Builders of radio-frequency power equipment need an adjustable vacuum capacitor for matching networks at 13.56 MHz. A small motor, or a hand on a knob, retunes it all day. It must stay where it was set when the motor is off, and must lose no motion on reversing.

It mounts behind a grounded panel, which is one terminal and carries off heat. The panel has a 40 mm hole and three 10-32 UNF screws on a 63 mm circle, put in from the front. The live terminal takes an existing clip, 6 mm wide, for a 13/16 inch (20.6 mm) ferrule. Quarter-inch (6.35 mm) couplings and knobs fit the drive and need 9 mm of free shaft.

We expect to sell 1,500 a year. The maker is a transmitting-tube workshop. Only two of its people can make vacuum-tight joints one at a time, and new tooling must pay for itself in two years.

| Need | Target or limit |
|---|---|
| Capacitance | 10 pF or less, up to 95 pF or more |
| Voltage | 6.5 kV peak |
| Current | 40 A RMS, within the voltage limit |
| Full range | 10 turns at most |
| Turning torque | 0.2 N m at most |
| Life | 500,000 full strokes |
| Misuse | 0.8 N m against either end of travel; 40 N sideways on the shaft end |
| Depth from the panel's rear face | 95 mm behind, 40 mm toward the drive |
| Reach from the axis | 45 mm |
| Mass | 600 g at most |
| Ambient | -40 to 100 °C |
| Factory cost | 150 euros at most |

The designer's answer:

**How many gaps fit round the drive**

I size for 7.5 kV, 50 A, 50 N sideways and 1 N m at the stops, so that the brief's figures keep some margin. Concentric cylinders that slide into each other give a nearly straight tuning curve. A 0.8 mm gap puts 7.5 / 0.8 = 9.4 kV/mm across the vacuum, which leaves room for assembly errors.

The outermost cylinder is 50.8 mm across. With 0.4 mm walls each step inward is 1.2 mm. Seven gaps have mean radii from 24.6 down to 17.4 mm, 147 mm in sum, so they give 0.0556 × 147 / 0.8 = 10.2 pF per mm of overlap. At 9.1 mm that is 93 pF, and I estimate 17 pF more from edges and floors.

Fewer cylinders would be cheaper. Three gaps give 4.9 pF/mm, so 95 pF needs 16 mm of overlap and about 18 mm of stroke. The flexible seal grows with the stroke, from 42 to about 67 mm, and the capacitor would stand 111 mm behind the panel against 95 allowed. Five gaps just reach 95 pF in 9.8 turns, with nothing in hand for an edge estimate I have not measured. Nine gaps would shrink the innermost wall to 29.2 mm, and the 31 mm seal has to fit inside it. So seven: four fixed cylinders, three moving ones, and a hat-shaped moving plate whose 34 mm wall is the fourth moving surface.

**Moving something inside a vacuum**

A sliding seal would leak long before 500,000 strokes. A metal bellows does not slide. I put air inside it and vacuum outside, so the atmosphere pushes the moving electrode toward full overlap: a mean diameter of 26 mm gives 531 mm² × 0.101 MPa = 54 N. The bellows' own spring takes off about 7 N at one end of travel and adds about 14 N at the other. The load therefore stays between 47 and 68 N, always the same way, and takes up all axial backlash.

The bellows also carries the current, so there is no sliding contact. At 13.56 MHz current runs mostly in the outer 0.018 mm of copper, so about 0.02 mm of plating on the vacuum side is enough over stainless 316L. Phosphor bronze would come soft out of the brazing furnace.

A screw moves the electrode. A 1/4-28 thread gives only 9.1 mm in ten turns, hence 6.8 mm of overlap and about 86 pF, which is short. A 1/4-20 thread gives 11.43 mm in nine turns. Its lead angle of 4.2° is below the greased friction angle of about 6.6°, so it holds with the motor off. At 68 N the thread needs 68 × 2.76 × tan 10.8° = 36 N mm; with journal and bearing I estimate 0.05 N m.

The electrode rides on a 14.96 mm stainless stem in a 15 mm bronze bore 22.5 mm long. The 0.04 mm play lets the cylinder ends shift about 0.05 mm sideways. The bronze nut head has a tongue in a slot of the bearing tube, which takes the screw's torque. The stem hangs on two screw heads and can turn further than the tongue can, so tuning hardly twists the bellows.

At full overlap the tongue lands on the slot's floor, 1.9 mm before the electrodes could touch. This also holds the air load while the screw is absent, as during pumping. At the other end the nut meets a shoulder on the screw.

**Glass, copper and the grounded panel**

A ceramic envelope would stand more heat, but grinding and metallising it would eat into 150 euros, and I expect only about 10 W of loss at 50 A. Borosilicate glass on a glass lathe needs little tooling. The bulb is 66.7 mm across with 2 mm walls.

Copper shrinks far more than this glass. A sealing alloy would match a suitable glass but conducts radio-frequency current badly. I keep oxygen-free copper and turn each cap's rim from 0.09 to 0.04 mm over the last 3 mm, so that it yields. The fixed cap's skirt is turned back toward the stud, and the glass turns in to meet it. That leaves more than 45 mm of glass surface between the terminals. A silicone guard covers the seal nearer the panel.

The furnace leaves the copper soft, so a 2 mm brass web in the flange backs the drive cap's floor and holds the bearing tube. Side loads on the shaft go to the panel through it.

**Thin sheet and few joints by hand**

At 1,500 a year, cutting cylinders from solid copper would waste most of the metal. All eleven copper pieces are deep-drawn from two gauges, 0.4 and 0.8 mm, with rounded corners. The cylinders' floors are pierced. The first of each stack sits in a rim and the others nest on a boss or on the hat, so each stack locates itself in a carbon jig and takes one furnace heat. This spares the two people who can make tight joints singly. Small holes vent the pockets under the feet.

Flange, housing, tube, seat ring, stem, nut head and lead screw are turned. I buy the thrust bearing (1/4 × 9/16 × 0.195 inch), a 5 mm E-clip, two M2 × 3 head screws and two M3 × 6 housing screws.

The brazed and soldered joints go from hot to cool. Both electrode stacks, the moving one with stem, seat ring and bellows, are brazed at 780 °C. The bare caps are beaded with glass and pickled. A 705 °C filler then joins the fixed stack to its cap, and bellows and bearing tube to the other. The bulb is fused on, with the halves centred for least capacitance while the seam is soft. The nut head goes in at the tube's open end, and the head screws through the slot. The capacitor is baked, pumped and sealed, and the flange is soldered on at 240 °C. The head screws are then locked, and lead screw, housing, bearing, clip, guard and tip cap follow.

**Against the brief**

- **Capacitance:** estimated at 8 to 110 pF; to be tested.
- **Voltage:** if every play adds up, I estimate a 0.54 mm gap, so 12 kV/mm at 6.5 kV; to be tested.
- **Current:** to be tested, with the temperature of the bellows.
- **Turns:** met, 9.
- **Torque:** estimated at 0.05 N m; to be tested.
- **Holding:** met on paper, since the thread locks itself; vibration is to be tested.
- **Lost motion:** missed by a little. The load never reverses, but the tongue's play in its slot costs about 0.26° of shaft turn on reversing, or 0.01 pF. A light leaf spring must hold the tongue to one side of the slot, against the 68 × 2.76 × tan 2.4° = 8 N mm with which the thread turns it away as capacitance rises; how much more it needs with cold grease, and what drag it adds, has to be tested. Its place has still to be worked out too: the tongue meets only 1.3 mm of the slot's wall on each side, and the housing passes 0.1 mm outside the tube's slotted end.
- **Life:** to be tested. I estimate ±235 MPa in the bellows and about a million strokes, but that is close to its yield. The nut will wear sooner. It can be changed with the vacuum intact: at least capacitance two set screws in place of the housing screws hold the stem. How many strokes a nut lasts has still to be worked out; if fewer than 500,000, the buyer must be asked whether a change of nut is allowed.
- **Misuse:** to be tested. At 50 N the shaft's bending moment is at most 50 × 21.5 = 1,075 N mm, at the journal's inner end; even all of that on the 4.7 mm thread relief gives 1,075 / 10.2 = 105 MPa. The 4.5 mm journal is short, so a misaligned coupling will wear it first. At 1 N m the full-overlap stop jams with about 1 kN, some 100 MPa of shear in each housing screw and about 230 MPa of bending in the nut's tongue. The nut head goes through the bake, whose heat must be set so that the bronze keeps a yield above that. I estimate that a stop forced that hard needs 0.6 to 0.7 N m to free, more than a small motor gives, so the instruction sheet has a motor's controller turn back a tenth of a turn short of either stop. That costs at most 0.127 × 10.2 = 1.3 pF at each end, and leaves an estimated 9.3 to 108.7 pF. A stop jammed by hand must be freed by hand.
- **Depth:** met, 86 mm behind and 34.6 mm toward the drive.
- **Reach:** met, 42.6 mm at the silicone cap on the sealed exhaust tip. The tip itself reaches 40.4 mm, stands outside the 73 mm flange and must be kept from knocks. If it snaps, air bursts into the bulb and a fitter's hand would meet broken glass, so about 2 mm of rubber, glued to tip and bulb, covers it.
- **Mass:** met, with more than 40 g in hand.
- **Ambient:** to be tested on seals, grease and thread lock.
- **Fits:** met. The shaft has 11.3 mm free, and the stud is straight for 6.7 mm beyond the glass. The flange has three 10-32 holes on 63 mm, and the housing, 33.8 mm across its screw heads, passes the 40 mm hole.
- **Cost:** not costed. Glass, two sheet gauges, shared furnace heats and bought screws and bearing serve it. Nor is it shown that the tooling pays for itself in two years: the dies for eleven drawn pieces must be priced against what they save on 3,000 capacitors. The hours of the two people who make tight joints must be added up for 1,500 a year.

The vacuum part cannot be repaired. That is the price of a fully fused envelope.

I have not yet drawn the tongue's spring into the model below; it must be there before release.

design.py (build123d, millimetres) builds the pieces and their assembly, and ends with product, the parts list, where each made piece names the folder of its shop programs. Its other words: bodies: what moves as one, the first standing still; joins: how the copies of a body hold; joints: a tree, each at 0 in the pose drawn; holds_by: the pair that keeps a setting, or hand, or load; stops: copies that meet at the end of a range; couples: gears, screws, belts and cables; springs: their two ends; order: each copy with the way it comes from, and how far; show: about six seconds of the product at work; stands: false if it is held, hung or bolted down; mounted: what a wall, door or bench holds; yearly: how many are made in a year; spec: the ratings, loads, sizes and flows of such a product; aside: pushed off its place meanwhile; fills: oil, gas, sand, potting or vacuum in a vessel, not drawn.

FILE: design.py
"""Glass variable vacuum capacitor: 8 to 110 pF in nine turns, 7.5 kV peak, 50 A."""
from build123d import *


# Stations along the axis, from the flange's panel face toward the stud
SHAFT_END, HOUSING_END, GUARD_AT, SEAM_AT = -34.6, -21, 27.5, 32.5
PLATE_AT, GLASS_END, STUD_END = 54.5, 75.5, 86
CAP_AT, CROWN_AT, NUT_AT, BEARING_AT = 3, 46.6, 0, -17.6

# Fits and edges: play comes off the shaft of each sliding fit, and off the shaft or onto the bore of each brazed one
PLAY, BRAZE_PLAY, SOLDER_PLAY, EDGE, END_EDGE = 0.04, 0.1, 0.2, 0.3, 0.8

CAN_D, CAN_H, RIM_H = 50.8, 17.2, 9  # outermost cylinder, and the fixed plate's rim round it
SHEET, FOIL, GAP = 0.8, 0.4, 0.8  # caps and plates, cylinders, vacuum between them
FIXED_N, MOVING_N = 4, 3
HAT_H, BRIM_H, MOVING_H = 14.6, 2.6, 12.8  # moving plate, and its outermost cylinder
BOSS_D, BOSS_H, PUMP_D = 16, 2.6, 10  # middle of the fixed plate
BEAD_R, BEAD_W, BEAD_H = 19.4, 3, 1.5  # its bead
VENT_D, VENT_N, VENT_OFF = 2, 3, 1.5  # holes in both plates
FOOT_PLAY = (1.8, *[BRAZE_PLAY] * 3)  # the first foot sits in the rim and clears the boss that centres the others

# Caps
NECK_D, NECK_H, MOUTH_D = 50.4, 12.5, 53.6
STUD_D, STUD_TAPER, STUD_EDGE = 20.8, 0.1, 3
SKIRT_D, SKIRT_H, LIP_D, KNEE_R = 35, 16.5, 39, 5
SEAL_L, SEAL_T, FEATHER = 3, 0.09, 0.04  # the edge in the glass
LIP_L, LIP_T, LIP_STOCK = 3.6, 0.13, 0.2  # its straight bore, the wall there, and what is bored from the drive cap's

# Glass and guard
GLASS_D, GLASS_T, HIP_R, FOLD_R = 66.7, 2, 7, 9
TIP_AT, TIP_H, TIP_ANGLE, TIP_LEAN = 39, 10.3, -65, 15
COLLAR_OUT, COLLAR_H, GUARD_D = 1.9, 4, 59
COLLAR_IN, STRETCH = 0.8, 1.4  # the guard is moulded so much smaller than its collar

# Flange: three holes, tapped 10-32 UNF
FLANGE_D, FLANGE_T, FLANGE_EDGE, SOLDER_GROOVE = 73, 7, 0.5, 1
BOLT_CIRCLE, BOLT_N, BOLT_D = 63, 3, 4.83
BOLT_PITCH, WEB_D, WEB_AT = 25.4 / 32, 50, 1

# Housing, guide and bellows
HOUSING_D = 23.5
HOUSING_AT, FOOT_D, FOOT_H, SIDE_AT = 0.5, 29, 8, -2.5  # its foot, and the station of its screws
ROOM_D, WALL_T, JOURNAL_D, RECESS_D = 20.5, 4.5, 6.37, 14.5  # its inside
TUBE_D, TUBE_H, SPIGOT_D, SPIGOT_H = 20, 28, 26, 9  # bearing tube
FORK_D, FORK_H, SLOT_W, COUNTERBORE_D, GUIDE_AT = 20.3, 15, 10, 17.8, 5.5  # its slotted end
BELLOWS_D, BELLOWS_BORE, BELLOWS_LIP, BREATHER_D = 31, 21, 1, 1.5
SEAT_D, SEAT_H, CUFF_H, PILOT_D = 14, 8, 2.5, 10
STEM_D, STEM_BORE, STEM_FLOOR, NOSE_H, NOSE_BORE, SERVICE_D = 15, 12, 2, 5, 6, 3.6

# Drive
SHAFT_D, TURNS = 6.35, 9
PITCH, SHAFT_RELIEF = 25.4 / 20, (4.7, 2.5)  # 1/4-20 UNC, right-handed
SHOULDER_D, END_FLOAT = 11.5, 0.2  # the float lies behind the shoulder and behind the tongue
NUT_D, NUT_H, TONGUE_D, TONGUE_H = 9.6, 15.5, 20, 2
PLUG_D, PLUG_H, CLEAR_D = 13, 7, 6.6  # the nut head's seat in the stem
SCREW_N, SCREW_AT, EYE_D, SCREW_CLEAR = 2, 5.1, 4.4, 3.2
BEARING_D, BEARING_BORE, BEARING_H, RACE_T = 14.29, 6.4, 4.95, 1.5
CLIP_BORE, CLIP_D, CLIP_T, CLIP_MOUTH, GROOVE_W = 5, 11, 0.7, 4.1, 0.75  # E-clip DIN 6799 and its groove
M2, M3 = (2, 3, 3.8, 2, 0.2), (3, 6, 5.6, 2.4, 1.2)  # screws: thread, length, head across, high and rounded

STROKE, STEP, CAP_H = PITCH * TURNS, FOIL + GAP, SEAM_AT - COLLAR_H + SEAL_L - CAP_AT
HAT_D, STUD_H = CAN_D - 2 * (FIXED_N + MOVING_N) * STEP, STUD_END - PLATE_AT
NECK_BORE, CUFF_D = NECK_D - SOLDER_PLAY - 2 * SHEET, BELLOWS_BORE - BRAZE_PLAY
BELLOWS_AT, ROOF_AT, FEET_AT = CAP_AT + SHEET, CROWN_AT - SHEET, CROWN_AT - HAT_H + SHEET
STEM_AT, RING_AT = NUT_AT + TONGUE_H + END_FLOAT, BEARING_AT - BEARING_H
STEM_H, HOUSING_H, RECESS_AT = ROOF_AT - SEAT_H - STEM_AT, HOUSING_AT - HOUSING_END, HOUSING_AT - BEARING_AT
SLOT_H, SOCKET_H = FORK_H + NUT_AT + TONGUE_H - CAP_AT, HOUSING_AT - CAP_AT + SPIGOT_H
EYE_AT, SERVICE_AT = NUT_AT + SCREW_AT + (EYE_D - M2[2]) / 2 - STEM_AT, SIDE_AT + STROKE - STEM_AT
TUBE_BREATHER, HOUSING_BREATHER = (CUFF_H + GUIDE_AT) / 2, (FOOT_H + RECESS_AT - WALL_T) / 2
SHOULDER_AT, STOP_AT = BEARING_AT + WALL_T + END_FLOAT - SHAFT_END, NUT_AT - STROKE - SHAFT_END
SHAFT_L, GROOVE_AT = NUT_AT + NUT_H - SHAFT_END, RING_AT - CLIP_T - SHAFT_END


def cup(d, h):
    return [(0, FOIL), (d / 2 - FOIL, FOIL, 2 * FOIL), (d / 2 - FOIL, h)]


# Punch-side lines of the drawn pieces, as (r, z) or (r, z, corner radius)
FIXED = [cup(CAN_D - 4 * k * STEP, CAN_H - k * FOIL) for k in range(FIXED_N)]
MOVING = [cup(CAN_D - (4 * k + 2) * STEP, MOVING_H - k * FOIL) for k in range(MOVING_N)]
FIXED_PLATE = [(0, SHEET + BOSS_H), (BOSS_D / 2, SHEET + BOSS_H, 2 * SHEET), (BOSS_D / 2, SHEET, SHEET),
               (BEAD_R - BEAD_W, SHEET, 3), (BEAD_R, SHEET - BEAD_H, 2), (BEAD_R + BEAD_W, SHEET, 2.4),
               ((CAN_D + BRAZE_PLAY) / 2, SHEET, 3 * FOIL), ((CAN_D + BRAZE_PLAY) / 2, RIM_H)]
MOVING_PLATE = [(0, SHEET + BOSS_H), ((PILOT_D - PLAY) / 2, SHEET + BOSS_H, 2 * SHEET), ((PILOT_D - PLAY) / 2, SHEET, SHEET),
                (HAT_D / 2 - SHEET, SHEET, SHEET), (HAT_D / 2 - SHEET, HAT_H, 2 * SHEET),
                ((CAN_D + BRAZE_PLAY) / 2 - STEP + SHEET, HAT_H, SHEET + 3 * FOIL), ((CAN_D + BRAZE_PLAY) / 2 - STEP + SHEET, HAT_H - BRIM_H)]
DRIVE_CAP = [(0, SHEET), (NECK_BORE / 2, SHEET, 2 * SHEET), (NECK_BORE / 2, NECK_H, KNEE_R),
             (MOUTH_D / 2 - LIP_STOCK, CAP_H - LIP_L, KNEE_R), (MOUTH_D / 2 - LIP_STOCK, CAP_H)]
FIXED_CAP = [(0, SHEET), (STUD_D / 2 - STUD_TAPER - SHEET, SHEET, STUD_EDGE), (STUD_D / 2 - SHEET, STUD_H, 3 * SHEET),
             (SKIRT_D / 2, STUD_H, 3 * SHEET), (LIP_D / 2 + SHEET, STUD_H - SKIRT_H + LIP_L, KNEE_R),
             (LIP_D / 2 + SHEET, STUD_H - SKIRT_H)]

# Vents of the nook under each stack's feet, and of the fixed plate's bead
MOVING_VENTS = list(PolarLocations(HAT_D / 2 + VENT_OFF, VENT_N))
FIXED_VENTS = [*PolarLocations(BOSS_D / 2 + VENT_OFF, VENT_N, 180), *PolarLocations(BEAD_R, VENT_N)]

# The caps' rims are turned to feather edges, which yield to the glass as it cools
DRIVE_BORE = [(MOUTH_D / 2, CAP_H), (MOUTH_D / 2, CAP_H - LIP_L), ((NECK_BORE - LIP_STOCK) / 2, NECK_H)]
DRIVE_EDGE = [(MOUTH_D / 2 + FEATHER, CAP_H), (MOUTH_D / 2 + SEAL_T, CAP_H - SEAL_L), (MOUTH_D / 2 + LIP_T, CAP_H - LIP_L),
              (NECK_D / 2, NECK_H)]
FIXED_EDGE = [(LIP_D / 2 + FEATHER, STUD_H - SKIRT_H), (LIP_D / 2 + SEAL_T, STUD_H - SKIRT_H + SEAL_L),
              (LIP_D / 2 + LIP_T, STUD_H - SKIRT_H + LIP_L), (SKIRT_D / 2 + EDGE, STUD_H)]

# Outside lines and rooms of the glass, from the seam
GLASS_R, GLASS_H, LIP_AT = GLASS_D / 2, GLASS_END - SEAM_AT, PLATE_AT + SKIRT_H - SEAL_L
FOLD_AT = LIP_AT + COLLAR_H - SEAM_AT
BULB = [(0, 0), (MOUTH_D / 2 + COLLAR_OUT, 0), (GLASS_R, 1.8, HIP_R), (GLASS_R, GLASS_H, FOLD_R), (LIP_D / 2 + 0.5, GLASS_H, 4),
        (LIP_D / 2 - 0.5, FOLD_AT), (0, FOLD_AT)]
BULB_ROOM = [(0, -1), (MOUTH_D / 2, -1), (MOUTH_D / 2, 1.3, 1.5), (GLASS_R - GLASS_T, 3.3, HIP_R - GLASS_T),
             (GLASS_R - GLASS_T, GLASS_H - GLASS_T, FOLD_R - GLASS_T),
             (LIP_D / 2 + 1.5, GLASS_H - GLASS_T, 1.4), (LIP_D / 2 + 1.5, FOLD_AT), (0, FOLD_AT)]
TIP = [(0, 0), (4.8, 0), (2.9, 4.5, 6), (1.6, TIP_H, 1.6), (0, TIP_H)]
TIP_ROOM = [(0, -1), (3, -1), (1.3, 4.5, 6), (0.8, TIP_H - 3.5, 0.8), (0, TIP_H - 3.5)]
TIP_CAP = [(0, TIP_H - 0.2), (1.4, TIP_H - 0.2), (2.7, 4.5), (3.5, 2.6), (5.6, 2.6), (3.6, TIP_H + 2, 3), (0, TIP_H + 2)]  # moulded 0.2 smaller than the tip
TIP_PLACE = Rot(Z=TIP_ANGLE) * Location((GLASS_R - GLASS_T - 1, 0, TIP_AT - SEAM_AT), (0, 90 + TIP_LEAN, 0))


def collar(d):
    """Section of the glass on both sides of a feather edge of bore d."""
    r = d / 2
    return [(r - COLLAR_IN, 0, 0.4), (r, 0), (r, SEAL_L), (r + FEATHER, SEAL_L), (r + SEAL_T, 0),
            (r + COLLAR_OUT, 0, 1.2), (r + COLLAR_OUT, COLLAR_H, 0.4), (r - COLLAR_IN, COLLAR_H, 0.4)]


def line(points, close=False):
    radii = [p[2] if len(p) > 2 else 0 for p in points]
    with BuildLine() as path:
        FilletPolyline([p[:2] for p in points], radius=radii if close else radii[1:-1], close=close)
    return path.wire()


def revolved(points):
    with BuildPart() as body:
        with BuildSketch(Plane.XZ):
            make_face(line(points, close=True).edges())
        revolve(axis=Axis.Z)
    return body.part


def drawn(points, t=SHEET):
    """Sheet of thickness t that lies on a punch-side line."""
    with BuildPart() as body:
        with BuildSketch(Plane.XZ):
            with BuildLine():
                inner = line(points)
                outer = inner.offset_2d(t, side=Side.RIGHT, closed=False)
                add([inner, outer])
                for end in (inner @ 0, inner @ 1):
                    Line(end, outer.vertices().sort_by_distance(end)[0])
            make_face()
        revolve(axis=Axis.Z)
    return body.part


def barrel(d, z0, z1, mode=Mode.ADD):
    with Locations((0, 0, (z0 + z1) / 2)):
        Cylinder(d / 2, z1 - z0, mode=mode)


def rims(part, *places):
    """The circular edges at these (diameter, z)."""
    return [e for e in part.edges().filter_by(GeomType.CIRCLE) for d, z in places
            if abs(2 * e.radius - d) < 0.1 and abs(e.arc_center.Z - z) < 0.01]


def radial(d, z, start=0, count=SCREW_N):
    """Places round a diameter, each with its z pointing outward."""
    return [Rot(Z=start + 360 * k / count) * Location((d / 2, 0, z), (0, 90, 0)) for k in range(count)]


def feather(edge):
    add(revolved(edge + [(GLASS_R, edge[-1][1]), (GLASS_R, edge[0][1])]), mode=Mode.SUBTRACT)


def make_envelope():
    """The bulb, with its folded end and the exhaust tip as melted shut."""
    with BuildPart() as p:
        add([revolved(BULB), TIP_PLACE * revolved(TIP)])
        add([revolved(BULB_ROOM), TIP_PLACE * revolved(TIP_ROOM)], mode=Mode.SUBTRACT)
    return p.part


def make_glass_collar(d):
    """Each cap's edge is beaded with glass first; the bulb is then fused glass to glass."""
    return revolved(collar(d))


def make_seal_guard():
    h = SEAM_AT - GUARD_AT
    with BuildPart() as p:
        barrel(GUARD_D, 0, h)
        fillet(rims(p, (GUARD_D, 0)), END_EDGE)
        Hole((MOUTH_D + SEAL_T) / 2)
        barrel(MOUTH_D + 2 * COLLAR_OUT - STRETCH, h - COLLAR_H, h, Mode.SUBTRACT)
    return p.part


def make_tip_cap():
    """Rubber over the exhaust tip, so that no hand meets broken glass if it snaps."""
    return revolved(TIP_CAP)


def make_fixed_cap():
    """Outside the glass the stud is 20.62 to 20.66 across, for a 13/16 inch ferrule clip."""
    with BuildPart() as p:
        add(drawn(FIXED_CAP))
        feather(FIXED_EDGE)
    return p.part


def make_drive_cap():
    with BuildPart() as p:
        add(drawn(DRIVE_CAP))
        Hole(BELLOWS_BORE / 2)
        add(revolved(DRIVE_BORE + [(0, NECK_H), (0, CAP_H)]), mode=Mode.SUBTRACT)
        feather(DRIVE_EDGE)
    return p.part


def make_fixed_plate():
    with BuildPart() as p:
        add(drawn(FIXED_PLATE))
        Hole(PUMP_D / 2)
        with Locations(FIXED_VENTS):
            Hole(VENT_D / 2)
    return p.part


def make_fixed_cylinder(k):
    with BuildPart() as p:
        add(drawn(FIXED[k], FOIL))
        Hole((BOSS_D + FOOT_PLAY[k]) / 2)
    return p.part


def make_moving_cylinder(k):
    with BuildPart() as p:
        add(drawn(MOVING[k], FOIL))
        Hole((HAT_D + FOOT_PLAY[k]) / 2)
    return p.part


def make_moving_plate():
    """A rimmed hat: its crown closes the bellows, its dimple centres it in the seat ring, and its wall is the innermost cylinder."""
    with BuildPart() as p:
        add(drawn(MOVING_PLATE))
        with Locations(MOVING_VENTS):
            Hole(VENT_D / 2)
    return p.part


def make_bellows():
    """The air in it presses the electrode toward full overlap with 54 N; its own spring takes off 7 N or adds 14."""
    h = ROOF_AT - BELLOWS_AT
    with BuildPart() as p:
        barrel(BELLOWS_D, 0, h)  # the room of its folds
        Hole(BELLOWS_BORE / 2)
        # Each end is a flat lip, fourteen plies wide, that is lap-brazed on cap or crown; the last roots centre it on tube and seat ring
        for z in (0, h - EDGE):
            barrel(BELLOWS_D - 2 * BELLOWS_LIP, z, z + EDGE, Mode.SUBTRACT)
    return p.part


def make_flange():
    """Its web backs the cap's soft floor and holds the bearing tube, so that side loads on the drive go to the panel."""
    with BuildPart() as p:
        barrel(FLANGE_D, 0, FLANGE_T)
        chamfer(p.edges().filter_by(GeomType.CIRCLE), FLANGE_EDGE)
        Hole((SPIGOT_D + BRAZE_PLAY) / 2)
        barrel(WEB_D, 0, WEB_AT, Mode.SUBTRACT)
        barrel(NECK_D, CAP_AT, FLANGE_T, Mode.SUBTRACT)
        chamfer(rims(p, (NECK_D, FLANGE_T)), SOLDER_GROOVE)
        with PolarLocations(BOLT_CIRCLE / 2, BOLT_N):
            Hole(BOLT_D / 2)
    return p.part


def make_bearing_tube():
    """Guides the stem. Its slot keys the nut head, and the slot's floor holds the air load at full overlap, with or without the drive."""
    with BuildPart() as p:
        barrel(FORK_D, -FORK_H, -SPIGOT_H)
        barrel(SPIGOT_D - PLAY, -SPIGOT_H, 0)
        barrel(CUFF_D, 0, CUFF_H)
        barrel(TUBE_D, CUFF_H, TUBE_H)
        Hole(STEM_D / 2)
        barrel(COUNTERBORE_D, -FORK_H, GUIDE_AT, Mode.SUBTRACT)
        chamfer(rims(p, (FORK_D, -FORK_H), (SPIGOT_D, -SPIGOT_H), (TUBE_D, TUBE_H), (STEM_D, TUBE_H)), EDGE)
        with BuildSketch(Plane.XY.offset(-FORK_H)):
            Rectangle(FOOT_D, SLOT_W)
        extrude(amount=SLOT_H, mode=Mode.SUBTRACT)
        with Locations(radial(SPIGOT_D, SIDE_AT - CAP_AT, 90)):
            Hole(M3[0] / 2, SPIGOT_D / 2)
        with Locations(radial(TUBE_D, TUBE_BREATHER, 90, 1)):  # lets air in and out of the bellows
            Hole(BREATHER_D / 2, TUBE_D / 2)
    return p.part


def make_seat_ring():
    """One reamed bore takes the moving plate's dimple and the stem's nose."""
    with BuildPart() as p:
        barrel(CUFF_D, 0, CUFF_H)
        barrel(SEAT_D, CUFF_H, SEAT_H)
        Hole(PILOT_D / 2)
        chamfer(rims(p, (CUFF_D, CUFF_H), (SEAT_D, SEAT_H)), EDGE)
        chamfer(rims(p, (PILOT_D, 0)), 2 * EDGE)
    return p.part


def make_stem():
    with BuildPart() as p:
        barrel(STEM_D - PLAY, 0, STEM_H)
        barrel(PILOT_D - PLAY, STEM_H, STEM_H + NOSE_H)
        Hole(NOSE_BORE / 2)
        barrel(STEM_BORE, 0, STEM_H - STEM_FLOOR, Mode.SUBTRACT)
        barrel(PLUG_D, 0, NUT_H, Mode.SUBTRACT)
        chamfer(rims(p, (STEM_D, 0), (STEM_D, STEM_H), (PILOT_D, STEM_H + NOSE_H)), EDGE)
        with Locations(radial(STEM_D, EYE_AT)):  # it hangs by these on the head screws' heads, free to turn further than the tongue can
            Hole(EYE_D / 2, STEM_D / 2)
        # At 8 pF these lie under the housing screws: two M3 x 8 set screws in their place hold the stem while the nut is changed
        with Locations(radial(STEM_D, SERVICE_AT, 90)):
            Hole(SERVICE_D / 2, STEM_D / 2)
    return p.part


def make_nut_head():
    """Its tongue runs in the bearing tube's slot, and keeps the screw's torque from stem and bellows."""
    with BuildPart() as p:
        barrel(TONGUE_D, 0, TONGUE_H)
        barrel(PLUG_D - PLAY, TONGUE_H, PLUG_H)
        barrel(NUT_D, PLUG_H, NUT_H)
        chamfer(rims(p, (PLUG_D, PLUG_H), (NUT_D, NUT_H)), EDGE)
        with BuildSketch():
            Circle(TONGUE_D)
            Rectangle(2 * TONGUE_D, SLOT_W - PLAY, mode=Mode.SUBTRACT)
        extrude(amount=TONGUE_H + EDGE, mode=Mode.SUBTRACT)
        Hole(SHAFT_D / 2)
        barrel(CLEAR_D, 0, PLUG_H, Mode.SUBTRACT)
        with Locations(radial(PLUG_D, SCREW_AT)):
            Hole(M2[0] / 2, PLUG_D / 2)
    return p.part


def make_housing():
    with BuildPart() as p:
        barrel(FOOT_D, 0, FOOT_H)
        barrel(HOUSING_D, FOOT_H, HOUSING_H)
        fillet(rims(p, (HOUSING_D, HOUSING_H)), END_EDGE)
        barrel(SPIGOT_D, 0, SOCKET_H, Mode.SUBTRACT)
        barrel(ROOM_D, 0, RECESS_AT - WALL_T, Mode.SUBTRACT)
        barrel(RECESS_D, RECESS_AT, HOUSING_H, Mode.SUBTRACT)
        Hole(JOURNAL_D / 2)
        chamfer(rims(p, (SPIGOT_D, 0), (FOOT_D, 0), (FOOT_D, FOOT_H), (RECESS_D, HOUSING_H)), EDGE)
        with Locations(radial(FOOT_D, HOUSING_AT - SIDE_AT, 90)):
            Hole(SCREW_CLEAR / 2, FOOT_D / 4)
        with Locations(radial(HOUSING_D, HOUSING_BREATHER, 180, 1)):
            Hole(BREATHER_D / 2, HOUSING_D / 4)
    return p.part


def make_lead_screw():
    """The air load draws its clip against the thrust bearing, so the shoulder runs clear of the housing."""
    with BuildPart() as p:
        barrel(SHAFT_D - PLAY / 2, 0, SHOULDER_AT)  # takes a 1/4 inch coupling or knob
        barrel(SHOULDER_D, GROOVE_AT, GROOVE_AT + GROOVE_W, Mode.SUBTRACT)
        barrel(CLIP_BORE, GROOVE_AT, GROOVE_AT + GROOVE_W)
        barrel(SHOULDER_D, SHOULDER_AT, STOP_AT)
        barrel(SHAFT_RELIEF[0], STOP_AT, STOP_AT + SHAFT_RELIEF[1])
        barrel(SHAFT_D, STOP_AT + SHAFT_RELIEF[1], SHAFT_L)
        chamfer(rims(p, (SHAFT_D, 0), (SHAFT_D, SHAFT_L)), END_EDGE)
    return p.part


def make_race(bore, h):
    with BuildPart() as p:
        barrel(BEARING_D, 0, h)
        chamfer(p.edges().filter_by(GeomType.CIRCLE), EDGE)
        Hole(bore / 2)
    return p.part


def make_clip():
    with BuildPart() as p:
        with BuildSketch():
            Circle(CLIP_D / 2)
            Circle(CLIP_BORE / 2, mode=Mode.SUBTRACT)  # without its lobes
            Rectangle(CLIP_D, CLIP_MOUTH, align=(Align.MAX, Align.CENTER), mode=Mode.SUBTRACT)
        extrude(amount=CLIP_T)
    return p.part


def make_screw(d, length, head_d, head_h, edge):
    with BuildPart() as p:
        barrel(head_d, 0, head_h)  # without its recess
        fillet(rims(p, (head_d, head_h)), edge)
        barrel(d, -length, 0)
    return p.part


def on_axis(station):
    return (station, 0, FLANGE_D / 2)


def at(station, way=1):
    """On the axis, with the piece's z toward the stud (1) or the shaft (-1), and its x up."""
    return Plane(on_axis(station), x_dir=(0, 0, 1), z_dir=(way, 0, 0)).location


if __name__ == "__main__":
    head_screw, housing_screw = make_screw(*M2), make_screw(*M3)
    assembly = Compound(children=[
        at(0) * make_flange(),  # Flange-1
        at(CAP_AT) * make_drive_cap(),  # Drive cap-1
        at(CAP_AT) * make_bearing_tube(),  # Bearing tube-1
        at(SEAM_AT - COLLAR_H) * make_glass_collar(MOUTH_D),  # Drive glass collar-1
        at(LIP_AT) * make_glass_collar(LIP_D),  # Fixed glass collar-1
        at(GUARD_AT) * make_seal_guard(),  # Seal guard-1
        at(SEAM_AT) * make_envelope(),  # Envelope-1
        at(SEAM_AT) * TIP_PLACE * make_tip_cap(),  # Tip cap-1
        at(STUD_END, -1) * make_fixed_cap(),  # Fixed cap-1
        at(PLATE_AT, -1) * make_fixed_plate(),  # Fixed plate-1
        at(PLATE_AT - SHEET, -1) * make_fixed_cylinder(0),  # Fixed cylinder A-1
        at(PLATE_AT - SHEET - FOIL, -1) * make_fixed_cylinder(1),  # Fixed cylinder B-1
        at(PLATE_AT - SHEET - 2 * FOIL, -1) * make_fixed_cylinder(2),  # Fixed cylinder C-1
        at(PLATE_AT - SHEET - 3 * FOIL, -1) * make_fixed_cylinder(3),  # Fixed cylinder D-1
        at(FEET_AT) * make_moving_cylinder(0),  # Moving cylinder A-1
        at(FEET_AT + FOIL) * make_moving_cylinder(1),  # Moving cylinder B-1
        at(FEET_AT + 2 * FOIL) * make_moving_cylinder(2),  # Moving cylinder C-1
        at(CROWN_AT, -1) * make_moving_plate(),  # Moving plate-1
        at(BELLOWS_AT) * make_bellows(),  # Bellows-1
        at(ROOF_AT, -1) * make_seat_ring(),  # Seat ring-1
        at(STEM_AT) * make_stem(),  # Stem-1
        at(NUT_AT) * make_nut_head(),  # Nut head-1
        *[at(NUT_AT) * place * head_screw for place in radial(PLUG_D - PLAY, SCREW_AT)],  # Head screw
        at(HOUSING_AT, -1) * make_housing(),  # Housing-1
        *[at(HOUSING_AT, -1) * place * housing_screw for place in radial(FOOT_D, HOUSING_AT - SIDE_AT, 90)],  # Housing screw
        at(SHAFT_END) * make_lead_screw(),  # Lead screw-1
        at(BEARING_AT, -1) * make_race(BEARING_BORE, BEARING_H - RACE_T),  # Thrust bearing-1
        at(RING_AT) * make_race(SHAFT_D, RACE_T),  # Thrust bearing race-1
        at(RING_AT, -1) * make_clip(),  # E-clip-1
    ])


def made(name, material, finish, **more):
    return {name: {"folder": name.lower().replace(" ", "_"), "material": material, "finish": finish, **more}}


def thread(male, d, pitch, z0, z1):
    return [{"male": male, "d": d, "pitch": pitch, "from": [0, 0, z0], "to": [0, 0, z1]}]


def put(way, travel, *copies):
    """One step for each copy."""
    return [{"put": [copy], "from": way, "travel": travel} for copy in copies]


COPPER, BRONZE, BRASS, STEEL, GLASS = "copper OFHC", "phosphor bronze", "brass C360", "steel C45", "borosilicate glass 3.3"
STAINLESS, BELLOWS_STEEL = "stainless steel 304", "stainless steel 316L"
BLUE, OXIDE, BEARING = "#23679b paint", "#3c1518 glaze", "thrust ball bearing 1/4 x 9/16 x 0.195 inch"
STUD_SIDE, SHAFT_SIDE = [1, 0, 0], [-1, 0, 0]
FIXED_STACK = ["Fixed plate-1", *[f"Fixed cylinder {k}-1" for k in "ABCD"]]
MOVING_STACK = ["Moving plate-1", *[f"Moving cylinder {k}-1" for k in "ABC"]]
GLASSWARE = ["Envelope-1", "Drive glass collar-1", "Fixed glass collar-1"]
DRAWN_OUT = {copy: [STROKE, 0, 0] for copy in [*GLASSWARE, *FIXED_STACK, "Fixed cap-1", "Drive cap-1", "Bellows-1", "Bearing tube-1"]}

product = {
    "name": "Variable vacuum capacitor",
    "yearly": 1500,
    "pieces": {
        **made("Envelope", GLASS, "clear"),
        **made("Drive glass collar", GLASS, OXIDE),  # both collars are clear glass, coloured by the oxide under it
        **made("Fixed glass collar", GLASS, OXIDE),
        **made("Seal guard", "silicone", "#7d2418 rubber"),
        **made("Tip cap", "silicone", "#7d2418 rubber"),
        **made("Fixed cap", COPPER, "silver", inside="copper"),  # silver on all the air side, bare on all the vacuum side
        **made("Drive cap", COPPER, BLUE, inside="copper"),
        **{name: piece for copy in FIXED_STACK + MOVING_STACK for name, piece in made(copy[:-2], COPPER, "copper").items()},
        **made("Bellows", BELLOWS_STEEL, "copper"),
        **made("Bearing tube", BRONZE, "bronze"),
        **made("Seat ring", BRONZE, "bronze"),
        **made("Stem", STAINLESS, "stainless steel"),  # it goes through the furnace, and runs greased in bronze
        **made("Nut head", BRONZE, "bronze", threads=thread(False, SHAFT_D, PITCH, PLUG_H, NUT_H)),
        **made("Flange", BRASS, BLUE),  # only the rim is painted; both faces are silvered contacts
        **made("Housing", BRASS, BLUE),
        **made("Lead screw", STEEL, "blackened steel",
               threads=thread(True, SHAFT_D, PITCH, STOP_AT + SHAFT_RELIEF[1], SHAFT_L)),
        "Thrust bearing": {"bought": BEARING, "material": "steel", "finish": "steel", "grams": 2.2},
        "Thrust bearing race": {"bought": BEARING, "material": "steel", "finish": "steel", "grams": 1.4},
        "E-clip": {"bought": "DIN6799 5"},
        "Head screw": {"bought": "ISO4762 M2x3", "finish": "stainless steel"},  # A2; thread lock is wicked in after the last heat, the flange's
        "Housing screw": {"bought": "ISO7045 M3x6"},  # set with thread lock
    },
    "bodies": {
        "shell": ["Flange-1"],
        "electrode": [*MOVING_STACK, "Seat ring-1", "Stem-1", "Nut head-1", "Head screw-1", "Head screw-2"],
        "shaft": ["Lead screw-1", "Thrust bearing race-1", "E-clip-1"],
    },
    "joins": [
        # Each electrode is brazed in one vacuum heat on a grooved carbon jig, with silver-copper foil (780 C) laid in every lap
        *[[a, b, "braze"] for stack in (FIXED_STACK, ["Stem-1", "Seat ring-1", *MOVING_STACK]) for a, b in zip(stack, stack[1:])],
        # Each beaded cap takes one fluxless silver braze, on laid-in rings that flow at 705 C, so no earlier joint remelts:
        # the half is soaked under argon at the glass's annealing point, a coil lifts the joint, and it cools at 3 C a minute
        ["Fixed plate-1", "Fixed cap-1", "solder"],
        ["Bellows-1", "Drive cap-1", "solder"],
        ["Bearing tube-1", "Drive cap-1", "solder"],  # in the same heat as the bellows, with the slot jigged to the stem's holes
        ["Flange-1", "Drive cap-1", "solder"],  # tinned, and sweated on in an oven with tin-silver solder at 240 C
        ["Flange-1", "Bearing tube-1", "solder"],  # in the same heat
        ["Drive glass collar-1", "Drive cap-1", "weld"],  # a glass-to-metal seal, fused on the oxidised feather edge
        ["Fixed glass collar-1", "Fixed cap-1", "weld"],  # the same
        ["Envelope-1", "Drive glass collar-1", "weld"],
        ["Envelope-1", "Fixed glass collar-1", "weld"],
        ["Seal guard-1", "Drive glass collar-1", "press"],  # stretched on, and drawn at its moulded size
        ["Tip cap-1", "Envelope-1", "press"],  # the same, and glued to tip and bulb with silicone
        ["E-clip-1", "Lead screw-1", "snap"],
    ],
    "joints": [
        # The thread, at a lead angle of 4.2 degrees, locks itself under the air load
        {"name": "tune", "type": "hinge", "on": "shell", "moves": "shaft", "at": on_axis(BEARING_AT), "axis": STUD_SIDE, "range": [0, 360 * TURNS],
         "holds_by": ["Nut head-1", "Lead screw-1"]},
        {"name": "travel", "type": "slide", "on": "shell", "moves": "electrode", "at": on_axis(TUBE_H / 2), "axis": SHAFT_SIDE, "range": [0, STROKE]},
    ],
    "couples": [{"follows": "travel", "drive": "tune", "ratio": PITCH / 360, "between": ["Nut head-1", "Lead screw-1"]}],
    "stops": [
        {"joint": "travel", "at": 0, "between": ["Nut head-1", "Bearing tube-1"]},  # 110 pF
        {"joint": "travel", "at": STROKE, "between": ["Nut head-1", "Lead screw-1"]},  # 8 pF
    ],
    # The air in the bellows preloads the drive, not its spring, which passes through its free length
    "springs": [{"copy": "Bellows-1", "from": ["shell", on_axis(BELLOWS_AT)], "to": ["electrode", on_axis(ROOF_AT)]}],
    "fills": [{"in": "Envelope-1", "of": "vacuum", "litres": 0.12}],
    "order": [
        {"group": "fixed electrode", "steps": [{"put": FIXED_STACK[:1]}, *put(SHAFT_SIDE, 30, *FIXED_STACK[1:])]},
        {"group": "moving electrode", "steps": [{"put": ["Stem-1"]}, *put(STUD_SIDE, 50, "Seat ring-1", "Bellows-1", *MOVING_STACK)]},
        # Each cap is beaded with glass while it is bare, and pickled bright before it meets its electrode
        {"group": "bulb", "steps": [{"put": ["Fixed cap-1"]}, *put(STUD_SIDE, 30, "Fixed glass collar-1"),
                                    *put(SHAFT_SIDE, 30, "@fixed electrode"), *put(STUD_SIDE, 60, "Envelope-1")]},
        {"put": ["Drive cap-1"]},
        *put(STUD_SIDE, 50, "Drive glass collar-1", "@moving electrode"),
        *put(SHAFT_SIDE, 35, "Bearing tube-1"),
        *put(STUD_SIDE, 50, "@bulb"),  # centred for least capacitance while the seam is soft, with nitrogen inside
        *put(SHAFT_SIDE, 35, "Nut head-1"),
        # With the stem drawn out of the shell, the head screws go in through the tube's slot
        {"put": ["Head screw-1"], "from": [0, 0, 1], "travel": 12, "aside": DRAWN_OUT},
        {"put": ["Head screw-2"], "from": [0, 0, -1], "travel": 12, "aside": DRAWN_OUT},
        # Baking and pumping follow here, with the nut head on the slot's floor; they have no step
        *put(SHAFT_SIDE, 45, "Flange-1"),
        # Once the flange has cooled, a puller in the nut draws the stem out, and the head screws are tightened and locked through the slot
        *put(SHAFT_SIDE, 45, "Lead screw-1", "Housing-1"),  # thread, guide, slot and journal are greased
        *put([0, 1, 0], 7, "Housing screw-1"),
        *put([0, -1, 0], 7, "Housing screw-2"),
        {"put": ["Thrust bearing-1", "Thrust bearing race-1"], "from": SHAFT_SIDE, "travel": 25},
        *put([0, 0, 1], 12, "E-clip-1"),
        *put(STUD_SIDE, 65, "Seal guard-1"),
        *put([-0.259, 0.875, 0.408], 15, "Tip cap-1"),  # along the tip
    ],
    "show": [{"move": {"tune": 360 * TURNS}, "seconds": 3}, {"move": {"tune": 0}, "seconds": 3}],
    "stands": False,
    "mounted": ["Flange-1"],
    "spec": {
        "size": [STUD_END - SHAFT_END, 75.7, FLANGE_D], "grams": 540, "picofarads": [8, 110], "kv_peak": 7.5, "amps_rms": 50,
        "vacuum": [*GLASSWARE, "Fixed cap-1", "Drive cap-1", "Bellows-1", *FIXED_STACK, *MOVING_STACK],
        "mbar": 1e-6, "range_c": [-55, 125], "celsius": [-55, 125],
        "mates": [["Flange-1", f"PCD {BOLT_CIRCLE}"], ["Lead screw-1", "1/4 inch shaft"], ["Fixed cap-1", "13/16 inch ferrule"]],
        "work": [{"drive": "tune", "by": "motor", "rated": 200, "out": "travel", "travel": STROKE, "newtons": 80}],
        "loads": [{"on": "Moving plate-1", "newtons": 56, "way": STUD_SIDE},  # the air in the bellows
                  {"on": "Lead screw-1", "newtons": 50, "way": [0, 0, -1], "at": on_axis(SHAFT_END)},  # a coupling out of line
                  {"joint": "tune", "newton_metres": 1}],  # a hand on a knob, against a stop
    },
}
